**Background**

A rehabilitation research group equips partner clinics with a robotic cane: a powered walking assistant that rolls beside a patient who is learning to walk again. The patient holds its grip and leans on it, while a therapist walks along. An ordinary cane gives no steady support on the move, and a walking frame blocks the stride. The group writes its own control software and adapts it to each clinic.

**Goals**

- Travel at up to 1.0 m/s in any direction, sideways included, without turning first.
- Sense how the hand pushes and where the legs are.
- Bear 500 N down on the grip, on the level and on slopes up to 1:20. On 1:12 ramps it only escorts, and nobody leans on it.
- Stand still under that lean if power fails, yet let staff wheel it away with a flat battery.
- Offer a stop within arm's reach that still cuts the drives if one contact or wire fails.
- Walk for 2 hours on a charge. A battery change must leave the body closed.

**Constraints**

- 20 units a year.
- At most 400 mm wide, to pass between bed and chair.
- Top of the grip between 800 and 1,050 mm above the floor. One height is enough, since the clinics choose patients to suit.
- At most 17 kg, so that one person can lift it into a car.
- At least 25 mm of ground clearance for door strips.
- 24 V supply, 200 W rated input, short peaks aside.
- Dry indoor floors. Shoes, bed legs and hands will knock against it.
- Cost aim: 12,000 euros a unit in parts and labour, and no more than 3,000 euros of tooling in all.

The designer's answer:

**What a leaning patient does to a narrow base**

At an assumed 15 kg the robot weighs 147 N, so with the lean the floor carries 647 N. The grip is about 925 mm up, and the width limit keeps the wheels close in. Tipping therefore governs the layout more than strength does.

My load cases are:

- the lean with the sideways push that just tips the base
- the lean on 1:20, which asks 647 × 0.05 = 32 N of drive or brake
- the hand 50 mm off the pole's axis

**Sideways without turning**

| Base | For | Against |
|---|---|---|
| Two driven wheels and castors | cheapest | must turn before it goes sideways |
| Four omni wheels | tipping edge further out | a fourth wheel, gearmotor and driver add 1.3 kg before their mounts; four wheels need springing to share the floor |
| **Three omni wheels at 120 degrees** | always all on the floor; three drives | tipping edge only 72 mm from the pole |

I took three, for cost and mass, but their support is too narrow for the lean. The wheels are bought: 127 mm, with two rows of eleven rollers, rated 490 N. The inner row touches the floor 144.5 mm from the pole, and half of that is the 72 mm.

Under the lean, 647 × 72 / 925 = 50 N sideways tips the base if its wheels hold. The same push towards a wheel puts two thirds of the weight on it, 431 N.

**Torque that moves it, brakes that don't throw it**

Each 50 W motor drives through 26:1 and gives 1.7 N m at the wheel, 4 N m at peak. At the rim that is 1.7 / 0.0635 = 27 N. In the worst direction the base gets 1.5 × 27 = 40 N, and 94 N at peak. The slope takes 32 N, so rolling drag may call on the peak. How long the motors can give that on a ramp without overheating is still to be worked out. At 200 rpm the rim runs at 1.33 m/s.

The spring-applied brakes give 0.05 × 26 = 1.3 N m a wheel. That is 31 N on the base in its worst direction and 35 N in its best. Twice the brake would hold more, but would stop the bare base at 71 / 15 = 4.7 m/s2. With the centre of mass an estimated 176 mm up, it tips at 9.81 × 72 / 176 = 4.0. So this narrow base gets the small brake and counts on gearhead friction for the rest, which is too little margin under a leaning patient.

**Keeping the lean out of the gearheads**

A wheel hung directly on the gearhead would put its outer row at least 24 mm from the shoulder of its shaft. Then 431 N × 24 mm on the 8 mm shaft gives 206 MPa at every turn, and the gearhead's small bearings carry it all.

Instead, a cup with two 6001 bearings reaches into the wheel hub. The outer bearing takes 431 × 33.5 / 13 = 1,110 N, and the 12 mm shaft sees 52 MPa. An Oldham coupling rated 5 N m passes only torque to the gearhead, so the two sets of bearings need not line up closely.

Gearhead, motor, brake and encoder are 90 mm long. In line with the wheel they end 10 mm from the middle, which leaves 3 mm to the post there. A right-angle drive would free that space, but adds a gear stage to each wheel.

**Wheeling it away with a flat battery**

Three separate release levers would make staff reach under the robot three times. One laser-cut cam under the motors pushes all three brake levers when its knob swings 40 degrees. A switch at each brake then opens that brake's coil circuit, so the drivers refuse to run. The screw heads under the cam are the lowest fixed point, 30.5 mm above the floor.

**Where to feel the hand**

A six-axis sensor at the pole's foot would see 50 N × 581 mm + 500 N × 50 mm = 54 N m. The chosen size is rated 40 N m. Directly under the handle it sees about 28 N m, so it goes there.

The pole is 35 by 3 mm tube, welded to a foot with four gussets. Its weakest section is the hole for the cable gland, level with the gussets' tips: 52 N m over about 1,290 mm3 is 40 MPa. Welded 6061 yields at about 110 MPa. But the lean returns at every step, so fatigue at the hole's edge and the gusset welds must be worked out before release. A telescopic pole would add a clamp that the brief doesn't need.

The laser scanner stands at the deck's front edge and scans about 400 mm up, at leg height. The pole falls in the sector behind it that it doesn't scan.

**Made without tools to pay for**

A mould for the shell would cost far more than 3,000 euros. A thermoforming tool would take much of that sum, and the tabs and ribs would still have to be glued in. Printed nylon needs no tool, and takes the post tabs and locating ribs in the same piece. The flat parts are laser-cut for the same reason.

| Pieces | Material | Process | What it asks of the shape |
|---|---|---|---|
| Motor brackets | 6061-T6 | milling | bore and chassis seat in one set-up |
| Bearing cups, hubs, rack and deck posts, top flange | 6061-T6 | turning | round, with few milled features |
| Drive shafts | 42CrMo4 | turning, milling, grinding | run-out groove at the bearing seat |
| Bearing sleeves, release posts | 11SMnPb30 | turning | plain steps |
| Chassis, deck, pole foot, gussets | 6061-T6 | laser, drilling | flat |
| Shelves, wheel caps, switch panel | 5052-H32 | laser; shelves also tapped | flat |
| Battery tray and strap, covers | 5052-H32 | laser, bending | inside radius equal to thickness |
| Battery pads | foam | laser | flat |
| Release lever | stainless 304 | laser | flat, 3 mm |
| Pole | 6061-T6 | sawing, milling, drilling | holes placed from one notch |
| Shell, handle, button holder | PA12 | nylon powder printing | no tool, so pockets are free |
| Two circuit boards | FR4 | etching, placing | four screws each |

**Power, and two ways to stop**

A 7S3P pack holds 25.2 V × 10.5 Ah = 265 Wh, so two hours allow 132 W. I estimate 85 W in a walk. The pack sits low on the chassis and slides out under the shell's skirt after one plug and two screws.

The stop button has two contacts. One feeds the relay of the drive rail, the other the drivers' safe-torque-off inputs, each on its own sheathed pair from the deck on. Either alone cuts the drives, and the brakes then close.

Motor leads rise through three holes in the chassis. The sensor and button leads run inside the pole and leave by the gland. The sensor's lead enters a slot in the deck; the button's ends at a plug on the deck, from which its two pairs enter the same slot. Gland, grommet and a cable tie take any pull before a plug does. No lead crosses a wheel or lever joint.

**Building it upwards**

1. Fit the lower posts, the three finished drives, the brake release and the wheels to the chassis.
2. Add battery tray and embedded board, then the lower shelf with computer and drivers, then the upper shelf with converters and motion card.
3. Lower the shell onto the deck posts.
4. Build the deck aside with pole, handle and scanner. Hold it 160 mm above the shell, plug it in and screw it down.
5. Slide in the covers, and the battery last.

For service, four deck screws open the top, and each wheel comes off with one screw.

**Check against the brief**

| Target | Verdict |
|---|---|
| 1.0 m/s in any direction | met: 1.33 m/s in the slowest direction |
| Senses hand and legs | sensor and scanner fitted; following to be tested |
| 500 N, level | to be tested: 431 N on the worst wheel with the hand over the pole, rated 490 N; with the hand 50 mm along the bar, a push of about 41 N towards the wheel on that side reaches the rating, and only 27 N square to the tipping edge on that side tips the base |
| 500 N, slope 1:20 | to be tested with the hand over the pole: 328 N on the lower wheel, and a further push of 38 N towards it reaches the rating; missed with the hand 50 mm along the bar on the downhill side, where hardly any push tips the base |
| Escort on 1:12 | drive met: 12 N needed, 40 N available; stability to be tested, as 9 N downhill at the grip tips it while braked |
| Stands under the lean without power | to be tested: on the level the brakes give way to a sideways push of 31 N plus friction; on 1:20 the brakes give 31 N of the 32 N, and friction must give the rest |
| Wheeled with a flat battery | one lever frees all three brakes; to be tested: the drag of gearheads and rollers must stay under the 11 N at the grip that tips the base, or staff must push lower down |
| Stop in reach, despite one fault | button 276 mm below the top of the grip; two channels, to be tested |
| 2 hours | to be tested: 3.1 h at 85 W before losses |
| Battery change, body closed | met: one plug, and two screws from below |
| 20 a year | met: no piece needs a dedicated mould |
| 400 mm wide | met: 360 mm over the rollers |
| Grip 800 to 1,050 mm | met: 935 mm |
| 17 kg | to be tested: 15 kg estimated, and 16.3 kg with a fourth wheel, before its mounts; these, the springs and the guides must fit in the 0.7 kg left, or the plates must get lighter |
| 25 mm clearance | met: 30.5 mm |
| 24 V, 200 W | 24 V met; input to be tested |
| Knocks from shoes, bed legs and hands | to be tested |
| Cost | not costed: parts and labour must be priced against the 12,000 euros, and any weld and drilling fixtures against the 3,000; bought wheels, laser-cut plates and printed nylon serve it, but a fourth drive adds to it |

The weak spot is the narrow base. With nobody leaning, 147 × 72 / 925 = 11 N at the grip tips it while braked. Under the lean on 1:20 about 24 N does with the hand over the pole, provided the wheels don't turn, and almost nothing with the hand 50 mm along the bar on the downhill side. In use it must drive away from the push, so the control software carries part of the stability.

Software can't hold up a braked base, so before release it must get a fourth omni wheel, with springing, and all four must sit 10 mm further out for their motors to clear each other. The tipping edge moves out to 154.5 × 0.707 = 109 mm, and on 1:20 647 N × 0.109 m = 71 N m stands against the 49 N m of slope and offset hand; the same small brakes then hold 2 × 20.5 = 41 N in the worst direction, against about 33 N with the added weight. The model that follows still has three wheels. Still to be worked out are the springs and guides of the drives, a release cam that reaches four brake levers while the drives move on their springs, and new places for battery, computer and embedded board, which now fill the three gaps between the wheels. Then the four must be weighed, and tried under the lean and over door strips.

design.py (build123d, millimetres) builds the pieces and their assembly, and ends with product, the parts list, where each made piece names the folder of its shop programs. Its other words: bodies: what moves as one, the first standing still; joins: how the copies of a body hold; joints: a tree, each at 0 in the pose drawn; holds_by: the pair that keeps a setting, or hand, or load; stops: copies that meet at the end of a range; couples: gears, screws, belts and cables; followers: pushed along until they touch; rolls: how it runs on the floor; cables: drawn only; order: each copy with the way it comes from, and how far; show: about six seconds of the product at work; along: threaded on before the wire is fixed; in_place: wound, tied or threaded where it sits; carries: the load of its use; yearly: how many are made in a year; spec: the ratings, loads, sizes and flows of such a product; drives: what moves each axis; tools: tool points with their payload; unit: two parts of one bought reducer or screw; tolerances: datums, sizes and fits that matter, by piece. Part 1 of 3:

FILE: design.py
"""Cane-type walking-aid robot: three omni wheels, an electronics rack under a shell, a pole and a sensing handle."""

import math

from build123d import *


# Threads and sheet
PITCH = {3: 0.5, 4: 0.7, 5: 0.8, 6: 1, 8: 1.25}
TAP_DRILL = {3: 2.5, 4: 3.3, 5: 4.2, 6: 5, 8: 6.8}
CLEAR = {3: 3.4, 4: 4.5, 5: 5.5, 6: 6.6, 8: 9}
SINK, SUNK = {4: 9, 6: 14}, 0.28  # ISO 10642 heads; the M6 heads lie so far under the brackets' seat
RUN_OUT = 4  # pitches of tap drill under a blind thread
LEAD_IN, EDGE = 0.5, 0.3
SHEET_T = 1.5  # sheet is bent to an inside radius of its thickness
CLINCH_HOLE = 5.4  # self-clinching nut M4

# Omni wheel, bought whole, and its hub
WHEEL_D, WHEEL_R = 127, 155
WHEEL_ANGLES = (210, 330, 90)
AXLE_Z = WHEEL_D / 2
ROLLERS, ROW_PITCH, ROW_T = 11, 21, 6
ROLLER_D, ROLLER_L = 19, 18.6
ROLLER_R = (WHEEL_D - ROLLER_D) / 2
BUSH_D, BUSH_L, BUSH_BORE, PIN_D = 7, 19.6, 4.1, 4
DISC_D, DISC_BORE = 121, 46.1
WINDOW_W, WINDOW_R = 20, 43.5
RIVET_R, RIVET_HEAD = 53, (4.5, 1)
HUB_D, HUB_FLANGE_T, HUB_BARREL_D, HUB_L = 68, 7, 46, 26.5
HUB_RECESS_D, HUB_WEB = 38, 14
HUB_R = WHEEL_R - (ROW_PITCH + ROW_T) / 2
WHEEL_PCD, WHEEL_SCREWS = 57, 6
CAP_BORE = 21
END_WASHER = (6.4, 17, 3)  # DIN 6340

# Wheel drive
GEAR_R, GEAR_D, GEAR_L, MOTOR_L = 100, 42, 41, 28
BRAKE_D, BRAKE_L, BRAKE_DISC_D, ENCODER_D, ENCODER_L = 39, 14, 30, 28, 7
MOTOR_REAR = -GEAR_L - MOTOR_L
BRAKE_REAR = MOTOR_REAR - BRAKE_L
YOKE_Z, YOKE_D, YOKE_W, YOKE_T, YOKE_TOP, YOKE_SWING = BRAKE_REAR + BRAKE_L / 2, 41, 6, 1.5, 12, 9  # the brake's hand lever
TRUNNION_D, TRUNNION_L, TAIL_D, TAIL_L = 3, 3, 4, 28
STAGE_RATIO = 5.1
GEAR_PILOT, GEAR_PCD, GEAR_SHAFT_D, GEAR_SHAFT_L, GEAR_SHOULDER_D = 25, 35, 8, 17, 12
GEAR_KEY = (3, 5.2, 10)  # as the gearhead is sold: width, height over the axis, length
SUN_D, PLANET_D, PLANET_R, RING_D, TOOTH_L = 7.4, 11.7, 9.8, 31.5, 7
ROTOR_D, ROTOR_SHAFT_D = 20, 5
MOTOR_SOCKET_Y, MOTOR_SOCKET_L, MOTOR_LEAD_X = 27, 8, 4.5
COUPLING_D, COUPLING_Z, COUPLING_HUB_L = 20, 3, 12  # Oldham coupling, its hub against the shoulder of the gearhead's shaft: takes 0.5 of offset and 1 degree
TENON_W, TENON_H, TENON_GAP, DISC_HOLE, DISC_SLOT = 5, 3, 2, 9, 5.15
DISC_FLOAT, TENON_PLAY = 0.4, 0.6  # at each face of the disc and over each tenon; the tolerances leave 0.45 of end float at least, and 1 degree takes 0.35
BRACKET_W, BRACKET_T, BRACKET_TOP, BRACKET_DROP = 84, 22, 22.5, 22
BRACKET_BODY_W, BRACKET_EAR, BRACKET_FILLET = 52, 10, 6.5
BRACKET_SCREWS = [(x, z) for x in (-37, 37) for z in (5, 17)]
BRACKET_DOWELS = [(x, BRACKET_T / 2) for x in (-27, 27)]
DOWEL_D, DOWEL_L, DOWEL_SEAT, DOWEL_DEPTH, CLOCKING_D = 4, 12, 3.98, 7, 4.2
GEAR_BORE_D, GEAR_BORE_DEPTH = 7.6, 14
CUP_R = GEAR_R + BRACKET_T
CUP_SCREWS, CUP_THREAD = [(x, y) for x in (-20, 20) for y in (-13, 13)], 10
CUP_FLANGE_D, CUP_FLATS, CUP_FLANGE_T, CUP_D, CUP_L = 58, 44, 6, 35, 30.5
CUP_SPIGOT_D, CUP_SPIGOT_L, CUP_BORE, CUP_RELIEF_D, CUP_SHOULDER = GEAR_PILOT - 0.03, 3, 22, 24, 6
BEARING_BORE, BEARING_D, BEARING_W = 12, 28, 8  # 6001-2RS
SLEEVE_D, SLEEVE_BORE, SLEEVE_L = 16, 12.1, 5
BEARING_R = CUP_R + CUP_SHOULDER
CLIP_GROOVE_D, CLIP_GROOVE_W, CLIP_T = 29.4, 1.3, 1.2  # DIN 472 for a 28 bore
CLIP_Z = CUP_SHOULDER + 2 * BEARING_W + SLEEVE_L + 0.2
HEAD_L, SHOULDER_L = BEARING_R - GEAR_R - COUPLING_Z - COUPLING_HUB_L - 2 * TENON_H - TENON_GAP, 1
JOURNAL_D, JOURNAL_L = BEARING_BORE + 0.01, 21.5  # k6
RELIEF_D, RELIEF_W = 11.6, 1.6  # run-out for the grinding wheel
SHAFT_END_D, SHAFT_L, SHAFT_THREAD = BEARING_BORE - 0.02, 39, 12
KEY_W, KEY_L, KEY_Z, KEY_FLOOR, HUB_KEYWAY = 4, 10, 32.5, 3.5, 7.8  # DIN 6885 A 4 x 4

# Chassis and rack
CHASSIS_D, CHASSIS_FLAT, CHASSIS_T = 324, 130, 6
LEAD_HOLE, LEAD_HOLE_R = 26, 23  # a way for each motor's leads
CHASSIS_Z = AXLE_Z + BRACKET_TOP
CHASSIS_TOP = CHASSIS_Z + CHASSIS_T
POST_D, POST_L, POST_THREAD, LOWER_T, UPPER_T = 14, 76, 15, 6, 4
LOW_POSTS = [(125, 5), (108, 90), (108, 217), (108, 330)]  # radius and angle
RACK_R, RACK_ANGLE = 105, 25
LOWER_Z = CHASSIS_TOP + POST_L
LOWER_TOP = LOWER_Z + LOWER_T
UPPER_Z = LOWER_TOP + POST_L
UPPER_TOP = UPPER_Z + UPPER_T
LOWER_D, LOWER_HOLE = 280, 76
UPPER_W, UPPER_HOLE, UPPER_ANGLE = 176, 40, RACK_ANGLE + 45
DECK_D, DECK_T, DECK_TOP = 230, 6, 344
DECK_Z = DECK_TOP - DECK_T
DECK_POST_D, DECK_POST_L, DECK_POST_THREAD = 16, DECK_Z - UPPER_TOP, 18
NECK_D, NECK_L = 13, 4.5
POST_FLATS, POST_FLATS_L, POST_FLATS_Z = 14, 14, 60
DECK_NOTCH = [(-27, -125), (-27, -76), (-47, -75), (-92, -104)]
DECK_SLOT_ANGLE, DECK_SLOT_R, DECK_SLOT_W = 12, 78, 10

# Brake release under the chassis
RELEASE_ANGLE, RELEASE_SWING, RELEASE_L, RELEASE_W, RELEASE_T, RELEASE_TOP = 150, 40, 148, 20, 3, 40
CAM_FLAT, CAM_LIFT = GEAR_R + YOKE_Z - TAIL_D / 2 - 0.5, 4
GUIDE_R, GUIDE_W, PIVOT_D, PIVOT_PLAY, WAVE_GAP, PIVOT_THREAD = 80, 26, 8, 0.3, 0.7, 12
PIVOT_L, RELEASE_POST_L = RELEASE_T + WAVE_GAP, CHASSIS_Z - RELEASE_TOP
WAVE_WASHER, RELEASE_KNOB_L = (8.4, 16, 0.5), 30  # DIN 137

# Shell
SHELL_Z, SHELL_R0, SHELL_R1, SHELL_BULGE = 158, 154, 121, 6
RIM_R, RIM_H = DECK_D / 2 + 1, 8
SHELL_T, TAB_W, TAB_T = 3, 24, 4
KEY_RIB_ANGLE, KEY_DEPTH, KEY_PLAY = UPPER_ANGLE + 180, 5, 1  # the shell keys the deck to the lower shelf

# Covers under the shell
FRONT_COVER_AT, FRONT_COVER_ANGLE = (-5, -137), 150
FRONT_COVER_L, FRONT_COVER_H, FRONT_COVER_END_R, FRONT_FOOT_X = 110, 46, 16, 46
SIDE_COVER_ANGLE, SIDE_COVER_R = 30, 138
SIDE_COVER_H, COVER_CORNER = 62, 3
WINGS = [(65, 110, 60), (60, 16, 45)]  # the fold from the middle, length and angle; the long one runs behind wheel 2
FRONT_FOOT_L, FRONT_PITCH, SIDE_FOOT_L, SIDE_PITCH, NOTCH_ROOM = 56, 40, 100, 26, 4
COVER_T, COVER_FOOT_W, COVER_FOOT_HOLE, COVER_GAP = 2.5, 23, 15.5, 6.5

# Battery and computer
BATTERY, BATTERY_ANGLE, BATTERY_R = (78, 130, 57), 160, 86  # 21 cells 18650
TRAY_L, TRAY_PLAY, TRAY_EAR, TRAY_RELIEF = 100, 0.5, 15, 3
TRAY_LIP, TRAY_LIP_L, TRAY_LIP_X = 14, 36, -13  # clear of the tips of the bracket screws
STRAP_W, STRAP_SCREW_PITCH, HOOK_L, PAD_L, PAD_T, PAD_SQUEEZE = 30, 16, 8, 46, 3, 1
FOOT_W, FOOT_HOLE = 18, 11  # the strap's foot, from the inside of its wall
TRAY_LIP_Y, WALL_X = BATTERY[1] / 2 + TRAY_PLAY + SHEET_T, -BATTERY[0] / 2 - SHEET_T
STRAP_X = BATTERY[0] / 2 + PAD_T - PAD_SQUEEZE  # the inside of its wall
STRAP_H = BATTERY[2] + PAD_T - PAD_SQUEEZE + SHEET_T
WALL_W, WALL_H, HOOK_SLOT = 56, STRAP_H + SHEET_T + 5, (STRAP_W + 2, 3)
HOOK_SLOT_Z = SHEET_T + STRAP_H - HOOK_SLOT[1] / 2
STRAP_SCREWS = [(STRAP_X + FOOT_HOLE, j * STRAP_SCREW_PITCH / 2) for j in (-1, 1)]
TRAY_SCREWS = [(-47, y) for y in (-40, 40)]
BATTERY_SOCKET_AT, SOCKET_DEPTH, GRIP_H = (5, 24), 7, 20  # along the pack's end and up
XT60, XT60_PITCH = (8, 16), 7.2
PC_W, PC_H, PC_BOSS, PC_AT, PC_ANGLE, VESA = 100, 64, 4, (28, -67), 20, 75
PC_USB, PC_POWER, PLUG_L = [(18, -20), (6, -20), (10, -50)], (30, -20), 22  # along the side and down from the top

# Electronics: sizes are radial, across and high; sockets are named by their leads
EAR_T, EAR_L, SOCKET_H = 4.5, 8, 7
DRIVER, DRIVER_R, DRIVER_ANGLES = (40, 72, 20), 79, (250, 340, 160)
DRIVER_SCREWS = [(x, y) for x in (-15, 15) for y in (-32, 32)]
DRIVER_SOCKETS = {"motor": (-14, -12), "encoder": (-14, 12), "brake": (-2, -12), "safe": (-2, 12), "power": (10, 0), "can a": (10, -19), "can b": (10, 19)}
SHUNT, SHUNT_R, SHUNT_ANGLE, SHUNT_SCREWS, SHUNT_SOCKETS = (30, 56, 20), 66, 103, [(0, -24), (0, 24)], {"power": (0, 0)}
UNIT_R = 62
CONVERTER_19, CONVERTER_19_SOCKETS = (44, 72, 24), {"in": (4, 16), "out": (4, -16)}
CONVERTER_5, CONVERTER_5_SOCKETS = (36, 72, 16), {"in": (-6, 0), "card": (4, -18), "scanner": (-6, 18)}
INTERFACE, INTERFACE_SOCKETS = (44, 72, 22), {"usb": (-8, -12), "sensor": (4, 16)}
UNIT_SCREWS = [(0, -32), (0, 32)]
BOARD_T, BOARD_HOLE, BOARD_CORNER, STANDOFF_L = 1.6, 3.2, 3, 10
BOARD, BOARD_AT = (70, 112), (87, 14)
BOARD_SCREWS = [(x, y) for x in (-31, 31) for y in (-52, 52)]
BOARD_SOCKETS = {"battery": (8, 50), "panel": (17, 40), "19 V": (10, 20), "5 V": (20.5, 21), "driver 1": (-28.1, 2.5), "driver 2": (-21.7, 2.5), "driver 3": (-15.3, 2.5), "shunt": (-8.9, 2.5),
                 "safe": (4, 11), "stop": (18, 4.2), "link": (19, 12), "usb": (4, -55)}
MAIN_FUSE_AT, MAIN_FUSE_PEG = (-13, 50), 2.4
CARD = (44, 64)
CARD_SCREWS = [(x, y) for x in (-18, 18) for y in (-28, 28)]
CARD_SOCKETS = {"5 V": (-2, 27), "link": (-2, -27), "can": (16, -12)}
BOARD_WINDOW, BOARD_WINDOW_AT, WINDOW_CORNER, EDGING_T = (58, 60), (84, 34), 8, 1
PC_SLOT, PC_SLOT_X = (16, 42), 102
DECK_SOCKET_D, DECK_SOCKET_R, DECK_SOCKET_RIM, DECK_PLUG_L = 12, 72, 1.5, 26  # GX12

# On the deck
PANEL, PANEL_AT, PANEL_WINDOW = (38, 74), (-84, 2), (28, 56)
PANEL_SCREWS = [(x, y) for x in (-13, 13) for y in (-32.5, 32.5)]
SWITCH_Y, SWITCH_HOLE, FUSE_Y, FUSE_D, FUSE_L = -19, (19.2, 12.9), 0.5, 12, 42
JACK_AT, JACK_D, LAMP_AT, LAMP_D, LAMP_L = (5.5, 19), 8, (-8, 19), 6, 16
SCANNER_W, SCANNER_BASE_H, SCANNER_H, SCANNER_Y = 50, 41, 70, -87
SCANNER_SEAM_Z, SEAM = 22, 0.8
SCANNER_SCREWS = [(-20, 20), (20, -20)]  # URG-04LX foot
LOOP_PLUG, LOOP_PLUG_AT, LOOP_PLUG_ANGLE = (20, 12, 9), (73, -12), -20

# Leads, by their diameters, and what grips them
CORE, POWER, SIGNAL, THIN, PAIR, WIRE = 3.5, 4.5, 3.5, 3, 2.5, 1.5
GROMMET_L, GROMMET_LIP, GROMMET_T, GROMMET_LEADS = 31.5, 2, 1.5, [(101, SIGNAL), (93, PAIR), (85, PAIR)]  # radius and diameter
TIE_Z, TIE_ANGLE, TIE_W, TIE_LOOP_R, TIE_LOOP_X, TIE_SPREAD = 308, 175, 3.6, 5, 6.5, 19

# Pole, force sensor and handle
POLE_D, POLE_L = 35, 512
POLE_WALL, FLANGE_BORE = 3, 12  # the wall is sized as welded, with the gland's hole between the gussets' tips
POLE_NOTCH_W, TAB_PLAY = 5, 0.3  # takes a key in the foot
POLE_SEAT_D = POLE_D + 0.3
POLE_FOOT_D, POLE_FOOT_T, POLE_FOOT_PCD = 115, 6, 92
GUSSET_L, GUSSET_H, GUSSET_T, GUSSET_LAND, GUSSET_SNIPE = 30, 40, 4, 4, 5
GUSSET_TAB, GUSSET_TAB_X = (10, 5), 17
INDEX_D, INDEX_L, INDEX_SEAT, INDEX_DEPTH = 3, 6, 2.98, 3.5  # dowels that let foot and sensor go on one way only
FOOT_INDEX_R, FOOT_INDEX_ANGLE, FOOT_INDEX_HOLE, SENSOR_INDEX_R = 52, 112.5, (3.3, 3.5), 13
SENSOR_INDEX_SLOT = (4, 3.06)  # radial: the pilot centres the sensor, the dowel only clocks it
FLANGE_Z = DECK_TOP + POLE_L
FLANGE_D, FLANGE_T = 78, 5
SPIGOT_D, SPIGOT_BORE, SPIGOT_L = POLE_D - 2 * POLE_WALL - 0.3, 19, 25  # bonded into the pole
CROSS_PIN_L, CROSS_PIN_Z, CROSS_PIN_ANGLE = 8, -12, 90
SENSOR_PLUG_D, SENSOR_PLUG_L, SENSOR_PLUG_THREAD, SENSOR_PLUG_Z = 7, 20, 6, 2  # passes the gland and the flange
SENSOR_D, SENSOR_H, SENSOR_PCD, SENSOR_PILOT, PILOT_L = 70, 9, 60, 20, 1.5
SENSOR_Z, FLANGE_PILOT = FLANGE_Z + FLANGE_T, SENSOR_PILOT - 0.04
HANDLE_Z, HANDLE_DEPTH, HANDLE_EDGE = SENSOR_Z + 2, 28, 3
HANDLE_FOOT_D, HANDLE_FOOT_H, HANDLE_RECESS = 80, 13, SENSOR_H - 2
HANDLE_H = 72
HANDLE_OUTSIDE = [(HANDLE_FOOT_D / 2, 0), (65, 32), (57.5, HANDLE_H)]
HANDLE_INSIDE = [(39, HANDLE_FOOT_H), (55, 33), (51, 52)]
HANDLE_SCREWS = [(x, y) for x in (-12, 12) for y in (-20, 20)]
LIMITER_D, LIMITER_L = 7, HANDLE_FOOT_H - HANDLE_RECESS  # sleeves that bear the screws' force in place of the nylon
BUTTON_Z, BUTTON_ANGLE, BUTTON_R, BUTTON_TRAVEL = 659, 246, 23, 4
BUTTON_THREAD, BUTTON_HOLE, BUTTON_L, KNOB_D0, KNOB_D1, KNOB_L = 16, 17, 24, 22, 30, 24
HOLDER_D, BAND_W, BAND_T, LUG_R, LUG_NOSE = 26, 16, 1, 9, 20.5
LUG_L = HOLDER_D / 2 + BAND_W + 0.5
LUG_SCREW, LUG_SEAT, RIVET_NUT_D, RIVET_NUT_L, RIVET_NUT_THREAD = 20, 23.5, 6, 11, 6
BUTTON_NUT_FLATS, BUTTON_NUT_T, BUTTON_NUT_Z = 19, 3, 17.8
GLAND_Z, GLAND_ANGLE, GLAND_CAP_D, GLAND_L = 392, 45, 21, 22
GLAND_THREAD, GLAND_THREAD_L, GLAND_HOLE, GLAND_BORE, GLAND_FLATS, GLAND_NUT_T, SEAL_L, SEAL_PITCH = 16, 10, 16.5, 10, 19, 3, 10, 4.4  # M16 x 1.5
GLAND_NUT_R = math.sqrt((POLE_D / 2 - POLE_WALL) ** 2 - (GLAND_FLATS / 2) ** 2)  # its flats bear on the tube, which keeps it from turning
POLE_HOLES = [(BUTTON_ANGLE, BUTTON_Z, BUTTON_HOLE), (BUTTON_ANGLE, BUTTON_Z - LUG_SCREW, RIVET_NUT_D), (GLAND_ANGLE, GLAND_Z, GLAND_HOLE), (CROSS_PIN_ANGLE, FLANGE_Z + CROSS_PIN_Z, CLOCKING_D)]

UP = (Align.CENTER, Align.CENTER, Align.MIN)
DOWN = (Align.CENTER, Align.CENTER, Align.MAX)
KEYWAY = (Align.MIN, Align.CENTER, Align.MIN)


# Places

def polar(radius, angle):
    return radius * math.cos(math.radians(angle)), radius * math.sin(math.radians(angle))


def ring(diameter, count, start=0):
    return [polar(diameter / 2, start + 360 * k / count) for k in range(count)]


def sector(angle, radius, z, across=0):
    """X points outward at that angle, Z up."""
    return Rot(0, 0, angle) * Pos(radius, across, z)


def radial(angle, radius, z=AXLE_Z):
    """Z points outward at that angle, Y up."""
    return sector(angle, radius, z) * Plane.YZ.location


def spot(place, *xyz):
    return (place * Pos(*xyz)).position


def plan(place, points):
    return [tuple(spot(place, *p))[:2] for p in points]


OVER = Rot(180, 0, 0)
RACK_POSTS = ring(2 * RACK_R, 4, RACK_ANGLE)
LOW_POST_SPOTS = [polar(*p) for p in LOW_POSTS]
BRACKET_PLACES = [radial(a, GEAR_R) for a in WHEEL_ANGLES]
BRACKET_SCREW_SPOTS = [p for b in BRACKET_PLACES for p in plan(b, [(x, 0, z) for x, z in BRACKET_SCREWS])]
DOWEL_SPOTS = [p for b in BRACKET_PLACES for p in plan(b, [(x, 0, z) for x, z in BRACKET_DOWELS])]
RELEASE_PLACE = sector(RELEASE_ANGLE - RELEASE_SWING / 2, 0, RELEASE_TOP - RELEASE_T)  # brakes closed
RELEASE_POSTS = [(0, 0), polar(GUIDE_R, RELEASE_ANGLE)]
YOKE_PLACES = [b * Pos(0, 0, YOKE_Z) for b in BRACKET_PLACES]
LOCATING_SPOTS, CLOCKING_SPOTS = DOWEL_SPOTS[::2], DOWEL_SPOTS[1::2]
ROWS = [Pos(0, 0, ROW_T / 2) * Rot(0, 0, 180), Pos(0, 0, ROW_T / 2 + ROW_PITCH)]  # half a pitch apart
ROLLER_PLACES = [radial(a, HUB_R) * row * Rot(0, 0, 360 * k / ROLLERS - 90) * Pos(ROLLER_R, 0, 0) * Rot(90, 0, 0) for a in WHEEL_ANGLES for row in ROWS for k in range(ROLLERS)]
FRONT_COVER_PLACE = Pos(*FRONT_COVER_AT, CHASSIS_TOP) * Rot(0, 0, FRONT_COVER_ANGLE + 90) * Pos(0, -FRONT_FOOT_X, 0)
SIDE_COVER_PLACE = sector(SIDE_COVER_ANGLE, SIDE_COVER_R, CHASSIS_TOP)
FRONT_SCREWS = [(-COVER_FOOT_HOLE, j * FRONT_PITCH / 2) for j in (-1, 1)]
SIDE_SCREWS = [(-COVER_FOOT_HOLE, j * SIDE_PITCH) for j in (-1, 0, 1)]
FOOT_NOTCH = (BOARD_AT[0] + BOARD_SCREWS[2][0] - SIDE_COVER_R + NOTCH_ROOM, BOARD_AT[1] + BOARD_SCREWS[2][1] + NOTCH_ROOM)  # clears a board spacer and a post
COVER_SCREW_SPOTS = plan(FRONT_COVER_PLACE, FRONT_SCREWS) + plan(SIDE_COVER_PLACE, SIDE_SCREWS)
TRAY_PLACE = sector(BATTERY_ANGLE, BATTERY_R, CHASSIS_TOP)
BATTERY_PLACE = TRAY_PLACE * Pos(0, 0, SHEET_T)
PAD_PLACES = [BATTERY_PLACE * Pos(0, 0, BATTERY[2] - PAD_SQUEEZE), BATTERY_PLACE * Pos(STRAP_X - PAD_T, 0, BATTERY[2] / 2) * Rot(0, 90, 0)]  # press the pack down and against the rear wall
STRAP_SCREW_SPOTS = plan(TRAY_PLACE, STRAP_SCREWS)
POWER_SOCKET = Pos(BATTERY_SOCKET_AT[0], -BATTERY[1] / 2, BATTERY_SOCKET_AT[1]) * Rot(90, 0, 90)
WINDOW_PLACE = sector(SIDE_COVER_ANGLE, BOARD_WINDOW_AT[0], 0, BOARD_WINDOW_AT[1])
BOARD_PLACE = sector(SIDE_COVER_ANGLE, BOARD_AT[0], CHASSIS_TOP + STANDOFF_L, BOARD_AT[1])
PC_PLACE = Pos(*PC_AT, LOWER_Z - PC_BOSS) * Rot(0, 0, PC_ANGLE)
PC_SCREWS = [(i * VESA / 2, j * VESA / 2) for i in (-1, 1) for j in (-1, 1)]
PC_PLUG_PLACES = [PC_PLACE * Pos(PC_W / 2, y, z) * Plane.YZ.location for y, z in (*PC_USB, PC_POWER)]
DRIVER_PLACES = [sector(a, DRIVER_R, LOWER_TOP) for a in DRIVER_ANGLES]
SHUNT_PLACE = sector(SHUNT_ANGLE, SHUNT_R, LOWER_TOP)
DECK_SOCKET_SPOT = polar(DECK_SOCKET_R, RACK_ANGLE + 180)
CONVERTER_19_PLACE, CARD_SEAT, CONVERTER_5_PLACE, INTERFACE_PLACE = [sector(UPPER_ANGLE + 90 * k, UNIT_R, UPPER_TOP) for k in range(4)]
UNIT_PLACES = [CONVERTER_19_PLACE, CONVERTER_5_PLACE, INTERFACE_PLACE]
CARD_PLACE = CARD_SEAT * Pos(0, 0, STANDOFF_L)
PANEL_PLACE = Pos(*PANEL_AT, DECK_TOP)
SCANNER_PLACE = Pos(0, SCANNER_Y, DECK_TOP)
LOOP_PLUG_PLACE = Pos(*LOOP_PLUG_AT, DECK_TOP) * Rot(0, 0, LOOP_PLUG_ANGLE)
POLE_FOOT_SCREWS = ring(POLE_FOOT_PCD, 4, 45)
FOOT_INDEX, SENSOR_INDEX = polar(FOOT_INDEX_R, FOOT_INDEX_ANGLE), (0, -SENSOR_INDEX_R)
SENSOR_SCREWS = ring(SENSOR_PCD, 4)
GEAR_SCREWS = ring(GEAR_PCD, 4, 45)
WHEEL_SCREW_SPOTS = ring(WHEEL_PCD, WHEEL_SCREWS)
BUTTON_PLACE = radial(BUTTON_ANGLE, BUTTON_R, BUTTON_Z)
LUG_PLACE = radial(BUTTON_ANGLE, 0, BUTTON_Z - LUG_SCREW)
GLAND_PLACE = radial(GLAND_ANGLE, 0, GLAND_Z)
TIE_PLACE = Pos(*RACK_POSTS[0], TIE_Z) * Rot(0, 0, TIE_ANGLE)

# Holes that are tapped through flat pieces: thread size and places
CHASSIS_TAPS = {3: plan(BOARD_PLACE, BOARD_SCREWS), 4: plan(TRAY_PLACE, TRAY_SCREWS), 5: BRACKET_SCREW_SPOTS}
LOWER_TAPS = {3: [p for d in DRIVER_PLACES for p in plan(d, DRIVER_SCREWS)] + plan(SHUNT_PLACE, SHUNT_SCREWS)}
UPPER_TAPS = {3: [p for u in UNIT_PLACES for p in plan(u, UNIT_SCREWS)] + plan(CARD_SEAT, CARD_SCREWS)}
DECK_TAPS = {3: plan(PANEL_PLACE, PANEL_SCREWS)}


# Sketches that several pieces use

def half_section(*points):
    """The half section of a round piece about Z, from (diameter, z) corners."""
    with BuildSketch(Plane.XZ) as section:
        Polygon(*[(d / 2, z) for d, z in points], align=None)
    return section.sketch


def tube_section(bore, outside, start, end, edge=EDGE):
    """The half section of a ring with broken edges."""
    with BuildSketch(Plane.XZ) as section:
        with Locations((bore / 2, start)):
            Rectangle((outside - bore) / 2, end - start, align=(Align.MIN, Align.MIN))
        if edge:
            chamfer(section.vertices(), edge)
    return section.sketch


def drill_depth(size, thread):
    return thread + RUN_OUT * PITCH[size]


def blind_thread(size, thread):
    """Arguments of the hole for a blind thread of that length."""
    return TAP_DRILL[size] / 2, size / 2, thread, drill_depth(size, thread)


def bent_strip(plane, thickness, *points):
    """The section of bent sheet whose outer face runs through the points, with the metal to the left of it."""
    with BuildSketch(plane) as section:
        steps = [(Vector(b) - Vector(a)).normalized() for a, b in zip(points, points[1:])]
        sides = [Vector(-s.Y, s.X) for s in steps]
        mitres = [sides[0], *((a + b) / (1 + a.dot(b)) for a, b in zip(sides, sides[1:])), sides[-1]]
        inner = [Vector(p) + m * thickness for p, m in zip(points, mitres)]
        with BuildLine():
            Polyline(*points, *inner[::-1], close=True)
        make_face()
        for k, (a, b) in enumerate(zip(steps, steps[1:]), 1):
            radii = (2 * thickness, thickness) if a.cross(b).Z > 0 else (thickness, 2 * thickness)
            for corner, radius in zip((points[k], inner[k]), radii):
                fillet(section.vertices().sort_by_distance(corner)[0], radius)
    return section.sketch


# Omni wheel

def wheel_row():
    """A row's plates with their roller pins, riveted together in every finger."""
    head_d, head_h = RIVET_HEAD
    with BuildPart() as row:  # the two plates, with their half-round seats for the pins, are drawn as one
        with BuildSketch() as disc:
            Circle(DISC_D / 2)
            with PolarLocations(WINDOW_R, ROLLERS, -90):
                RectangleRounded(2 * ROLLER_D, WINDOW_W, 1, align=(Align.MIN, Align.CENTER), mode=Mode.SUBTRACT)
            fillet(disc.vertices().filter_by(lambda v: math.hypot(v.X, v.Y) > ROLLER_R and any(e.distance_to(v) < 0.01 for e in disc.edges().filter_by(GeomType.LINE))), 1)
        extrude(amount=ROW_T / 2, both=True)
        with PolarLocations(ROLLER_R, ROLLERS, -90):
            Cylinder(PIN_D / 2, WINDOW_W + 2, rotation=(90, 0, 0))
        with PolarLocations(RIVET_R, ROLLERS, 90):
            Cylinder(head_d / 2, ROW_T + 2 * head_h)
    return row.part


def make_omni_wheel():
    row = wheel_row()
    with BuildPart() as wheel:
        Cylinder(HUB_D / 2, ROW_PITCH + ROW_T, align=UP)
        with Locations(*ROWS):
            add(row)
        Hole(DISC_BORE / 2)
        with Locations(*WHEEL_SCREW_SPOTS):
            Hole(CLEAR[4] / 2)
    return wheel.part


def make_roller():
    end_r = math.sqrt(AXLE_Z ** 2 - (ROLLER_L / 2) ** 2) - ROLLER_R  # the tread lies on the wheel's circle
    with BuildPart() as roller:
        with BuildSketch(Plane.XZ) as section:
            with BuildLine():
                Polyline((end_r, ROLLER_L / 2), (BUSH_D / 2, ROLLER_L / 2), (BUSH_D / 2, -ROLLER_L / 2), (end_r, -ROLLER_L / 2))
                ThreePointArc((end_r, -ROLLER_L / 2), (ROLLER_D / 2, 0), (end_r, ROLLER_L / 2))
            make_face()
            fillet(section.vertices().group_by(Axis.X)[-1], 1)
        revolve(axis=Axis.Z)
        revolve(tube_section(BUSH_BORE, BUSH_D, -BUSH_L / 2, BUSH_L / 2, 0), Axis.Z)
    return roller.part


def make_wheel_cap():
    with BuildPart() as cap:
        with BuildSketch():
            Circle(HUB_D / 2)
            Circle(CAP_BORE / 2, mode=Mode.SUBTRACT)
            with Locations(*WHEEL_SCREW_SPOTS):
                Circle(CLEAR[4] / 2, mode=Mode.SUBTRACT)
        extrude(amount=SHEET_T)
    return cap.part


def make_wheel_hub():
    c, floor = LEAD_IN, HUB_L - HUB_WEB
    with BuildPart() as hub:
        revolve(half_section(
            (HUB_RECESS_D + 2 * c, -HUB_FLANGE_T), (HUB_D - 2 * c, -HUB_FLANGE_T), (HUB_D, c - HUB_FLANGE_T), (HUB_D, -c), (HUB_D - 2 * c, 0),
            (HUB_BARREL_D, 0), (HUB_BARREL_D, HUB_L - c), (HUB_BARREL_D - 2 * c, HUB_L), (BEARING_BORE, HUB_L), (BEARING_BORE, floor + c),
            (BEARING_BORE + 2 * c, floor), (HUB_RECESS_D, floor), (HUB_RECESS_D, c - HUB_FLANGE_T)), Axis.Z)
        with Locations((0, 0, floor)):
            Box(HUB_KEYWAY, KEY_W, HUB_WEB, align=KEYWAY, mode=Mode.SUBTRACT)
        with Locations(*WHEEL_SCREW_SPOTS):
            Hole(4 / 2, HUB_FLANGE_T)
    return hub.part


# Wheel drive

def bracket_outline():
    with BuildSketch() as outline:
        with Locations((0, BRACKET_TOP)):
            Rectangle(BRACKET_W, BRACKET_EAR, align=(Align.CENTER, Align.MAX))
            Rectangle(BRACKET_BODY_W, BRACKET_TOP + BRACKET_DROP, align=(Align.CENTER, Align.MAX))
        fillet(outline.vertices().filter_by_position(Axis.X, -BRACKET_BODY_W / 2, BRACKET_BODY_W / 2), BRACKET_FILLET)
    return outline.sketch


def make_motor_bracket():
    top = Plane(origin=(0, BRACKET_TOP, 0), x_dir=(1, 0, 0), z_dir=(0, 1, 0))
    with BuildPart() as bracket:
        extrude(bracket_outline(), BRACKET_T, dir=(0, 0, 1))
        Hole(GEAR_PILOT / 2)  # one H7 bore centres gearhead and cup
        chamfer(bracket.edges().filter_by(GeomType.CIRCLE).filter_by(lambda e: abs(e.radius - GEAR_PILOT / 2) < 0.01), EDGE)
        with Locations((0, 0, BRACKET_T)):
            with Locations(*GEAR_SCREWS):
                CounterBoreHole(CLEAR[4] / 2, GEAR_BORE_D / 2, GEAR_BORE_DEPTH)
            with Locations(*CUP_SCREWS):
                CounterBoreHole(*blind_thread(4, CUP_THREAD))
        with Locations(top):
            with Locations(*[(x, -z) for x, z in BRACKET_SCREWS]):
                Hole(CLEAR[5] / 2, BRACKET_EAR)
            with Locations(*[(x, -z) for x, z in BRACKET_DOWELS]):
                Hole(DOWEL_SEAT / 2, DOWEL_DEPTH)
    return bracket.part


def make_bearing_cup():
    c = LEAD_IN
    with BuildPart() as cup:
        revolve(half_section(
            (CUP_BORE, -CUP_SPIGOT_L), (CUP_SPIGOT_D - 2 * c, -CUP_SPIGOT_L), (CUP_SPIGOT_D, c - CUP_SPIGOT_L), (CUP_SPIGOT_D, 0), (CUP_FLANGE_D, 0),
            (CUP_FLANGE_D, CUP_FLANGE_T), (CUP_D, CUP_FLANGE_T), (CUP_D, CUP_L - c), (CUP_D - 2 * c, CUP_L), (BEARING_D + 2 * c, CUP_L), (BEARING_D, CUP_L - c),
            (BEARING_D, CUP_SHOULDER), (CUP_RELIEF_D, CUP_SHOULDER), (CUP_RELIEF_D, CUP_SHOULDER - 1), (CUP_BORE, CUP_SHOULDER - 1)), Axis.Z)
        with Locations((0, 0, CLIP_Z)):
            Cylinder(CLIP_GROOVE_D / 2, CLIP_GROOVE_W, align=UP, mode=Mode.SUBTRACT)
        Box(2 * CUP_FLANGE_D, CUP_FLATS, 3 * CUP_L, mode=Mode.INTERSECT)
        with Locations(*CUP_SCREWS):
            Hole(CLEAR[4] / 2)
    return cup.part


def make_drive_shaft():
    """Its head is the second hub of the Oldham coupling."""
    c, end = LEAD_IN, -HEAD_L - TENON_H
    with BuildPart() as shaft:
        revolve(half_section(
            (0, end), (COUPLING_D - 2 * c, end), (COUPLING_D, end + c), (COUPLING_D, -SHOULDER_L), (SLEEVE_D, -SHOULDER_L), (SLEEVE_D, 0), (RELIEF_D, 0), (RELIEF_D, RELIEF_W),
            (JOURNAL_D, RELIEF_W), (JOURNAL_D, JOURNAL_L), (SHAFT_END_D, JOURNAL_L), (SHAFT_END_D, SHAFT_L - c), (SHAFT_END_D - 2 * c, SHAFT_L), (0, SHAFT_L)), Axis.Z)
        with Locations(*[(0, j * (TENON_W + COUPLING_D) / 2, end) for j in (-1, 1)]):
            Box(COUPLING_D, COUPLING_D, TENON_H, align=UP, mode=Mode.SUBTRACT)
        with BuildSketch(Plane.YZ.offset(KEY_FLOOR)):
            with Locations((0, KEY_Z)):
                SlotOverall(KEY_L, KEY_W, rotation=90)
        extrude(amount=KEY_W, mode=Mode.SUBTRACT)
        with Locations((0, 0, SHAFT_L)):
            CounterBoreHole(*blind_thread(5, SHAFT_THREAD))
    return shaft.part


def make_bearing_sleeve():
    with BuildPart() as sleeve:
        revolve(tube_section(SLEEVE_BORE, SLEEVE_D, 0, SLEEVE_L), Axis.Z)
    return sleeve.part


# Brake release

def make_release_lever():
    """The brakes' levers stand free before the three flats of its cam; swung over, it holds them out on the round. The ends of the slot are its stops."""
    half, inset = RELEASE_SWING / 2, math.degrees(PIVOT_PLAY / 2 / GUIDE_R)
    with BuildPart() as lever:
        with BuildSketch() as outline:
            Circle(CAM_FLAT + CAM_LIFT)
            with PolarLocations(CAM_FLAT, 3, WHEEL_ANGLES[-1] - RELEASE_ANGLE + half):
                Rectangle(2 * CAM_LIFT, 2 * CAM_FLAT, align=(Align.MIN, Align.CENTER), mode=Mode.SUBTRACT)
            SlotCenterPoint((RELEASE_L / 2, 0), (RELEASE_L, 0), RELEASE_W)
            SlotArc(CenterArc((0, 0), GUIDE_R, -half, RELEASE_SWING), GUIDE_W)
            fillet(outline.vertices().filter_by(lambda v: abs(abs(v.Y) - RELEASE_W / 2) < 0.01 and v.X < RELEASE_L - 1), RELEASE_T)
            SlotArc(CenterArc((0, 0), GUIDE_R, inset - half, RELEASE_SWING - 2 * inset), PIVOT_D + PIVOT_PLAY, mode=Mode.SUBTRACT)
        extrude(amount=RELEASE_T)
        Hole((PIVOT_D + PIVOT_PLAY) / 2)
        with Locations((RELEASE_L, 0)):
            Hole(CLEAR[5] / 2)
    return lever.part


def make_release_post():
    """One is the lever's pivot, the other its guide; the screw seats on the journal's end."""
    c, top = LEAD_IN, RELEASE_POST_L
    with BuildPart() as post:
        revolve(half_section((0, -PIVOT_L), (PIVOT_D - 2 * EDGE, -PIVOT_L), (PIVOT_D, EDGE - PIVOT_L), (PIVOT_D, 0), (POST_D, 0), (POST_D, top - c), (POST_D - 2 * c, top), (0, top)), Axis.Z)
        with Locations(Pos(0, 0, -PIVOT_L) * OVER):
            CounterBoreHole(*blind_thread(5, PIVOT_THREAD))
        with Locations((0, 0, top)):
            CounterBoreHole(*blind_thread(6, POST_THREAD))
    return post.part


def make_release_knob():
    with BuildPart() as knob:
        Cylinder(RELEASE_W / 2, RELEASE_KNOB_L, align=UP)
        fillet(knob.edges().sort_by(Axis.Z)[-1], 4)
        with Locations(OVER):
            Hole(5 / 2, PIVOT_THREAD)
    return knob.part


# Chassis and rack

def make_chassis():
    with BuildPart() as chassis:
        with BuildSketch() as outline:
            Circle(CHASSIS_D / 2)
            with PolarLocations(CHASSIS_FLAT, 3, WHEEL_ANGLES[-1]):
                Rectangle(WHEEL_D, CHASSIS_D, align=(Align.MIN, Align.CENTER), mode=Mode.SUBTRACT)
            fillet(outline.vertices(), 40)
            with PolarLocations(LEAD_HOLE_R, 3, WHEEL_ANGLES[-1]):
                Circle(LEAD_HOLE / 2, mode=Mode.SUBTRACT)
        extrude(amount=CHASSIS_T)
        for diameter, spots in ((CLEAR[4], COVER_SCREW_SPOTS + STRAP_SCREW_SPOTS), (DOWEL_D, LOCATING_SPOTS), (CLOCKING_D, CLOCKING_SPOTS), *CHASSIS_TAPS.items()):
            with Locations(*spots):
                Hole(diameter / 2)
        with Locations(*[Pos(*p) * OVER for p in LOW_POST_SPOTS], *[Pos(*p, CHASSIS_T) for p in RELEASE_POSTS]):
            CounterSinkHole(CLEAR[6] / 2, SINK[6] / 2, counter_sink_angle=90)
    return chassis.part


def make_rack_post():
    with BuildPart() as post:
        Cylinder(POST_D / 2, POST_L, align=UP)
        chamfer(post.edges().filter_by(GeomType.CIRCLE), LEAD_IN)
        with Locations(OVER, Pos(0, 0, POST_L)):
            CounterBoreHole(*blind_thread(6, POST_THREAD))
    return post.part


def make_deck_post():
    c, shoulder = LEAD_IN, DECK_POST_L - NECK_L
    with BuildPart() as post:
        revolve(half_section((0, 0), (DECK_POST_D - 2 * c, 0), (DECK_POST_D, c), (DECK_POST_D, shoulder), (NECK_D, shoulder),
                             (NECK_D, DECK_POST_L - c), (NECK_D - 2 * c, DECK_POST_L), (0, DECK_POST_L)), Axis.Z)
        with Locations(*[(0, j * (POST_FLATS + DECK_POST_D) / 2, POST_FLATS_Z - POST_FLATS_L) for j in (-1, 1)]):
            Box(DECK_POST_D, DECK_POST_D, POST_FLATS_L, align=UP, mode=Mode.SUBTRACT)
        with Locations(OVER):
            CounterBoreHole(*blind_thread(6, POST_THREAD))
        with Locations((0, 0, DECK_POST_L)):
            CounterBoreHole(*blind_thread(8, DECK_POST_THREAD))
    return post.part


def make_lower_shelf():
    with BuildPart() as shelf:
        with BuildSketch():
            Circle(LOWER_D / 2)
            Circle(LOWER_HOLE / 2, mode=Mode.SUBTRACT)
            with Locations(WINDOW_PLACE):
                RectangleRounded(*BOARD_WINDOW, WINDOW_CORNER, mode=Mode.SUBTRACT)
            with Locations(Pos(*PC_AT) * sector(PC_ANGLE, PC_SLOT_X, 0, PC_USB[0][0])):
                RectangleRounded(*PC_SLOT, 5, mode=Mode.SUBTRACT)
            with Locations(sector(KEY_RIB_ANGLE, LOWER_D / 2, 0)):
                RectangleRounded(2 * (KEY_DEPTH + KEY_PLAY), SHELL_T + 2 * KEY_PLAY, 1, mode=Mode.SUBTRACT)
        extrude(amount=LOWER_T)
        for diameter, spots in ((CLEAR[6], LOW_POST_SPOTS + RACK_POSTS), *LOWER_TAPS.items()):
            with Locations(*spots):
                Hole(diameter / 2)
        with Locations(*[(*p, LOWER_T) for p in plan(PC_PLACE, PC_SCREWS)]):  # VESA 75
            CounterSinkHole(CLEAR[4] / 2, SINK[4] / 2, counter_sink_angle=90)
    return shelf.part


def make_upper_shelf():
    with BuildPart() as shelf:
        with BuildSketch():
            RectangleRounded(UPPER_W, UPPER_W, 14, rotation=UPPER_ANGLE)
            Circle(UPPER_HOLE / 2, mode=Mode.SUBTRACT)
        extrude(amount=UPPER_T)
        for diameter, spots in ((CLEAR[6], RACK_POSTS), (DECK_SOCKET_D + 0.3, [DECK_SOCKET_SPOT]), *UPPER_TAPS.items()):
            with Locations(*spots):
                Hole(diameter / 2)
    return shelf.part


def make_deck():
    with BuildPart() as deck:
        with BuildSketch() as outline:
            Circle(DECK_D / 2)
            Polygon(*DECK_NOTCH, align=None, mode=Mode.SUBTRACT)
            fillet([outline.vertices().sort_by_distance(p)[0] for p in DECK_NOTCH[1:3]], 6)
            with Locations(sector(DECK_SLOT_ANGLE, DECK_SLOT_R, 0)):
                SlotOverall(DECK_D / 2, DECK_SLOT_W, align=(Align.MIN, Align.CENTER), mode=Mode.SUBTRACT)
            fillet(outline.vertices().filter_by(lambda v: math.hypot(v.X, v.Y) > DECK_D / 2 - 0.1), 2)
            with Locations(PANEL_AT):
                RectangleRounded(*PANEL_WINDOW, 3, mode=Mode.SUBTRACT)
        extrude(amount=DECK_T)
        for diameter, spots in ((CLEAR[8], RACK_POSTS), (CLEAR[6], POLE_FOOT_SCREWS), (INDEX_SEAT, [FOOT_INDEX]), (CLEAR[3], plan(SCANNER_PLACE, SCANNER_SCREWS)), *DECK_TAPS.items()):
            with Locations(*spots):
                Hole(diameter / 2)
    return deck.part


def shell_section(wall):
    height = DECK_TOP - SHELL_Z
    low, middle, high = (SHELL_R0 - wall, 0), ((SHELL_R0 + SHELL_R1) / 2 + SHELL_BULGE - wall, height / 2), (SHELL_R1 - wall, height)
    with BuildSketch(Plane.XZ) as section:
        with BuildLine():
            Polyline(high, (0, height), (0, 0), low)
            ThreePointArc(low, middle, high)
        make_face()
        if wall:
            with Locations((RIM_R, height - RIM_H)):
                Rectangle(SHELL_R0, RIM_H, align=(Align.MIN, Align.MIN), mode=Mode.SUBTRACT)
        else:
            fillet(section.vertices().sort_by_distance(high)[0], 2.5)
    return section.sketch


def make_shell():
    rib_r, rib_top = LOWER_D / 2 + 1, LOWER_TOP + 1 - SHELL_Z
    with BuildPart() as shell:
        revolve(shell_section(0), Axis.Z)
        revolve(shell_section(SHELL_T), Axis.Z, mode=Mode.SUBTRACT)
        with BuildSketch(Plane.XY.offset(DECK_Z - NECK_L - SHELL_Z)):  # tabs on the necks of the deck posts
            with PolarLocations(RACK_R, 4, RACK_ANGLE):
                Circle(TAB_W / 2)
                Rectangle(SHELL_R1 - RACK_R, TAB_W, align=(Align.MIN, Align.CENTER))
                Circle(NECK_D / 2 + 0.5, mode=Mode.SUBTRACT)
        extrude(amount=TAB_T)
        for k, tip in enumerate((LOWER_D / 2 - KEY_DEPTH, rib_r, rib_r, rib_r)):  # ribs steady the skirt on the lower shelf, and the first keys into it
            with BuildSketch(Plane.XZ.rotated((0, 0, KEY_RIB_ANGLE + 90 * k))):
                Polygon((SHELL_R0 - 2.5, 3), (SHELL_R0 - 5, rib_top + 12), (tip, rib_top), (tip, rib_top - 7), align=None)
            extrude(amount=SHELL_T / 2, both=True)
        with Locations(sector(DECK_SLOT_ANGLE, DECK_D / 2 - KEY_DEPTH, DECK_TOP - RIM_H - SHELL_Z)):  # a lug in the mouth of the deck's slot
            Box(KEY_DEPTH + SHELL_T, DECK_SLOT_W - 2 * KEY_PLAY, RIM_H - 2, align=KEYWAY)
    return shell.part


def cover_foot():
    return bent_strip(Plane.XZ, COVER_T, (-COVER_FOOT_W, 0), (0, 0), (0, COVER_GAP + 1))


def front_cover_wall():
    with BuildSketch() as wall:
        with Locations((FRONT_FOOT_X, COVER_GAP)):
            Rectangle(FRONT_COVER_L, FRONT_COVER_H - COVER_GAP, align=(Align.MAX, Align.MIN))
        low, high = wall.vertices().group_by(Axis.X)[-1].sort_by(Axis.Y)
        fillet(wall.vertices().group_by(Axis.X)[0], COVER_CORNER)
        fillet(wall.vertices().sort_by_distance(low)[0], FRONT_COVER_END_R)
        fillet(wall.vertices().sort_by_distance(high)[0], FRONT_COVER_END_R / 2)
    return wall.sketch


def make_front_cover():
    with BuildPart() as cover:
        extrude(Plane.YZ * front_cover_wall(), COVER_T, dir=(-1, 0, 0))
        extrude(cover_foot(), FRONT_FOOT_L / 2, both=True)
        with Locations(*FRONT_SCREWS):
            Hole(CLINCH_HOLE / 2)
    return cover.part


def make_side_cover():
    folds = [Vector(0, j * fold) for j, (fold, _, _) in zip((-1, 1), WINGS)]
    tips = [fold + Vector(polar(length, j * (90 + angle))) for j, fold, (_, length, angle) in zip((-1, 1), folds, WINGS)]
    with BuildPart() as cover:
        extrude(bent_strip(Plane.XY.offset(COVER_GAP), COVER_T, tips[0], *folds, tips[1]), SIDE_COVER_H - COVER_GAP, dir=(0, 0, 1))
        fillet([e for e in cover.edges() if abs(e.length - COVER_T) < 0.01], COVER_CORNER)
        extrude(cover_foot(), SIDE_FOOT_L / 2, both=True)
        with Locations(*SIDE_SCREWS):
            Hole(CLINCH_HOLE / 2)
        with Locations(FOOT_NOTCH):
            Box(COVER_FOOT_W, SIDE_FOOT_L, COVER_T, align=(Align.MAX, Align.MAX, Align.MIN), mode=Mode.SUBTRACT)
    return cover.part


def tray_floor():
    with BuildSketch() as floor:
        with Locations((BATTERY[0] / 2, 0)):
            RectangleRounded(BATTERY[0] + TRAY_EAR, TRAY_L, 3, align=(Align.MAX, Align.CENTER))
        Rectangle(STRAP_X + FOOT_W, STRAP_W, align=(Align.MIN, Align.CENTER))
        with Locations((WALL_X + 2 * SHEET_T + TRAY_RELIEF, 0)):
            Rectangle(2 * TRAY_EAR, WALL_W + 2 * TRAY_RELIEF, align=(Align.MAX, Align.CENTER), mode=Mode.SUBTRACT)
        with Locations(*STRAP_SCREWS, *TRAY_SCREWS):
            Circle(CLEAR[4] / 2, mode=Mode.SUBTRACT)
    return floor.sketch


def make_battery_tray():
    """Two lips guide the pack to the rear wall, whose slot takes the strap."""
    y = TRAY_LIP_Y
    with BuildPart() as tray:
        extrude(tray_floor(), SHEET_T)
        extrude(bent_strip(Plane.YZ.offset(TRAY_LIP_X), SHEET_T, (-y, TRAY_LIP), (-y, 0), (y, 0), (y, TRAY_LIP)), TRAY_LIP_L / 2, both=True)
        extrude(bent_strip(Plane.XZ, SHEET_T, (WALL_X, WALL_H), (WALL_X, 0), (0, 0)), WALL_W / 2, both=True)
        with Locations((WALL_X, 0, HOOK_SLOT_Z)):
            Box(4 * SHEET_T, *HOOK_SLOT, mode=Mode.SUBTRACT)
    return tray.part

def make_battery_strap():
    top = STRAP_H - SHEET_T
    with BuildPart() as strap:
        extrude(bent_strip(Plane.XZ, SHEET_T, (WALL_X - HOOK_L, top), (STRAP_X, top), (STRAP_X, 0), (STRAP_X + FOOT_W, 0)), STRAP_W / 2, both=True)
        with Locations(*STRAP_SCREWS):
            Hole(CLINCH_HOLE / 2)
    return strap.part


def make_battery_pad():
    with BuildPart() as pad:
        with BuildSketch():
            RectangleRounded(PAD_L, STRAP_W - 2, 3)
        extrude(amount=PAD_T)
    return pad.part


def make_switch_panel():
    with BuildPart() as panel:
        with BuildSketch():
            RectangleRounded(*PANEL, 2)
            with Locations((0, SWITCH_Y)):
                Rectangle(*SWITCH_HOLE, mode=Mode.SUBTRACT)
        extrude(amount=SHEET_T)
        for diameter, spots in ((FUSE_D + 0.3, [(0, FUSE_Y)]), (JACK_D + 0.3, [JACK_AT]), (LAMP_D + 0.2, [LAMP_AT]), (CLEAR[3], PANEL_SCREWS)):
            with Locations(*spots):
                Hole(diameter / 2)
    return panel.part


def bare_board(size, screws):
    with BuildSketch() as outline:
        RectangleRounded(*size, BOARD_CORNER)
        with Locations(*screws):
            Circle(BOARD_HOLE / 2, mode=Mode.SUBTRACT)
    return outline.sketch


def make_embedded_board():
    with BuildPart() as board:
        extrude(bare_board(BOARD, BOARD_SCREWS), BOARD_T)
        with Locations(MAIN_FUSE_AT):
            Hole(MAIN_FUSE_PEG / 2)
    return board.part


def make_motion_card():
    with BuildPart() as card:
        extrude(bare_board(CARD, CARD_SCREWS), BOARD_T)
    return card.part


# Pole and handle

def make_pole():
    with BuildPart() as pole:
        revolve(tube_section(POLE_D - 2 * POLE_WALL, POLE_D, 0, POLE_L, 0), Axis.Z)
        for angle, z, diameter in POLE_HOLES:
            with Locations(radial(angle, 0, z - DECK_TOP)):
                Cylinder(diameter / 2, POLE_D, align=UP, mode=Mode.SUBTRACT)
        with BuildSketch(Plane.XZ):
            SlotCenterToCenter(2 * POLE_FOOT_T, POLE_NOTCH_W, rotation=90)
        extrude(amount=-POLE_D, mode=Mode.SUBTRACT)
    return pole.part


def make_pole_foot():
    with BuildPart() as foot:
        with BuildSketch():
            Circle(POLE_FOOT_D / 2)
            Circle(POLE_SEAT_D / 2, mode=Mode.SUBTRACT)
            with Locations((0, POLE_D / 2)):
                Rectangle(POLE_NOTCH_W - TAB_PLAY, 2 * POLE_WALL)
            with PolarLocations(POLE_D / 2 + GUSSET_TAB_X, 4):
                Rectangle(GUSSET_TAB[0] + TAB_PLAY, GUSSET_T + TAB_PLAY, mode=Mode.SUBTRACT)
        extrude(amount=POLE_FOOT_T)
        with Locations(*POLE_FOOT_SCREWS):
            Hole(CLEAR[6] / 2)
        with Locations(Pos(*FOOT_INDEX) * OVER):
            Hole(FOOT_INDEX_HOLE[0] / 2, FOOT_INDEX_HOLE[1])
    return foot.part


def make_gusset():
    with BuildPart() as gusset:
        with BuildSketch():
            Polygon((GUSSET_SNIPE, 0), (GUSSET_L, 0), (GUSSET_L, GUSSET_LAND), (GUSSET_LAND, GUSSET_H), (0, GUSSET_H), (0, GUSSET_SNIPE), align=None)
            with Locations((GUSSET_TAB_X, 0)):
                Rectangle(*GUSSET_TAB, align=(Align.CENTER, Align.MAX))
        extrude(amount=GUSSET_T)
    return gusset.part


def make_top_flange():
    c, pilot, top = LEAD_IN, FLANGE_PILOT, FLANGE_T + PILOT_L
    with BuildPart() as flange:
        revolve(half_section(
            (SPIGOT_BORE, -SPIGOT_L), (SPIGOT_D - 4 * c, -SPIGOT_L), (SPIGOT_D, 2 * c - SPIGOT_L), (SPIGOT_D, 0), (FLANGE_D - 2 * c, 0), (FLANGE_D, c), (FLANGE_D, FLANGE_T - c),
            (FLANGE_D - 2 * c, FLANGE_T), (pilot, FLANGE_T), (pilot, top - c), (pilot - 2 * c, top), (FLANGE_BORE, top), (FLANGE_BORE, 0), (SPIGOT_BORE, 0)), Axis.Z)
        with Locations(radial(CROSS_PIN_ANGLE, 0, CROSS_PIN_Z)):
            Cylinder(DOWEL_SEAT / 2, SPIGOT_D, align=UP, mode=Mode.SUBTRACT)
        with Locations((*SENSOR_INDEX, FLANGE_T)):
            Hole(INDEX_SEAT / 2, INDEX_DEPTH)
        with Locations(*[Pos(*p) * OVER for p in SENSOR_SCREWS]):
            CounterSinkHole(CLEAR[4] / 2, SINK[4] / 2, counter_sink_angle=90)
    return flange.part


def make_handle():
    both_sides = lambda points: [*points, *[(-x, z) for x, z in points[::-1]]]
    with BuildPart() as handle:
        with BuildSketch(Plane.XZ) as loop:
            Polygon(*both_sides(HANDLE_OUTSIDE), align=None)
            Polygon(*both_sides(HANDLE_INSIDE), align=None, mode=Mode.SUBTRACT)
            fillet(loop.vertices(), HANDLE_EDGE + 0.5)
        extrude(amount=HANDLE_DEPTH / 2, both=True)
        fillet(handle.faces().filter_by(Plane.XZ).edges(), HANDLE_EDGE)
        with BuildSketch(Plane.XZ):
            Rectangle(HANDLE_FOOT_D / 2, HANDLE_FOOT_H, align=(Align.MIN, Align.MIN))
            with Locations((HANDLE_FOOT_D / 2, HANDLE_RECESS)):
                Circle(SEAM, mode=Mode.SUBTRACT)  # the seam round the foot
        revolve(axis=Axis.Z)
        Cylinder(SENSOR_D / 2 + 1, HANDLE_RECESS, align=UP, mode=Mode.SUBTRACT)
        with Locations((0, 0, HANDLE_RECESS)):
            Cylinder(SENSOR_PILOT / 2 - 0.2, PILOT_L, align=DOWN)
        with Locations(*HANDLE_SCREWS):
            Hole(LIMITER_D / 2 + 0.1)
    return handle.part


def make_button_holder():
    """A saddle on the pole, whose axis is Y; the button looks along Z."""
    with BuildPart() as holder:
        Cylinder(HOLDER_D / 2, BUTTON_R, align=UP)
        with BuildSketch(Plane.XZ):
            SlotCenterPoint((0, LUG_NOSE / 2), (0, LUG_NOSE), 2 * LUG_R)
        extrude(amount=LUG_L)
        with Locations((0, 0, BUTTON_R)):
            Box(HOLDER_D, HOLDER_D, LUG_R, align=UP, mode=Mode.SUBTRACT)
        with Locations((0, -LUG_SCREW, LUG_NOSE + LUG_R)):
            CounterBoreHole(CLEAR[4] / 2, 4.2, LUG_NOSE + LUG_R - LUG_SEAT)
        with Locations((0, -LUG_SCREW)):
            Cylinder(RIVET_NUT_D / 2 + 1, POLE_D / 2 + 0.8, align=UP, mode=Mode.SUBTRACT)
        Cylinder(POLE_D / 2, 4 * POLE_D, rotation=(90, 0, 0), mode=Mode.SUBTRACT)
        Hole(BUTTON_THREAD / 2 + 0.2)  # 16 mm control station hole
        with BuildSketch():
            RegularPolygon(BUTTON_NUT_FLATS / 2 + 0.2, 6, major_radius=False)
        extrude(amount=BUTTON_NUT_Z + BUTTON_NUT_T, mode=Mode.SUBTRACT)
    return holder.part


# Standard parts

def make_screw(kind, size, length):
    """ISO4762 cap, ISO7380 button, ISO10642 countersunk or ISO4026 set screw."""
    tip = [(0, -length), (0.8 * size, -length), (size, 0.1 * size - length)]
    if kind == "ISO4762":
        head, top = {3: 5.5, 4: 7, 5: 8.5, 6: 10}[size], size
        profile = [(size, 0), (head, 0), (head, 0.9 * top), (head - 0.2 * top, top)]
    elif kind == "ISO7380":
        head, top = {3: 5.7, 4: 7.6, 5: 9.5, 6: 10.5, 8: 14}[size], 0.55 * size
        profile = [(size, 0), (head, 0), (head, 0.15 * top), (0.9 * head, 0.45 * top), (0.72 * head, 0.78 * top), (0.45 * head, top)]
    elif kind == "ISO10642":
        top, profile = 0, [(size, -0.62 * size), (2.24 * size, 0)]
    else:
        top, profile = 0, [(size, 0)]
    with BuildPart() as screw:
        revolve(half_section(*tip, *profile, (0, top)), Axis.Z)
        with BuildSketch(Plane.XY.offset(top)):
            RegularPolygon({"ISO4762": 0.4, "ISO4026": 0.25}.get(kind, 0.31) * size, 6, major_radius=False)
        extrude(amount=-(0.55 if kind == "ISO4762" else 0.35) * size, mode=Mode.SUBTRACT)
    return screw.part


def make_ring(bore, outside, length, edge=0):
    """A washer, spacer or bearing ring."""
    with BuildPart() as part:
        revolve(tube_section(bore, outside, 0, length, edge), Axis.Z)
    return part.part
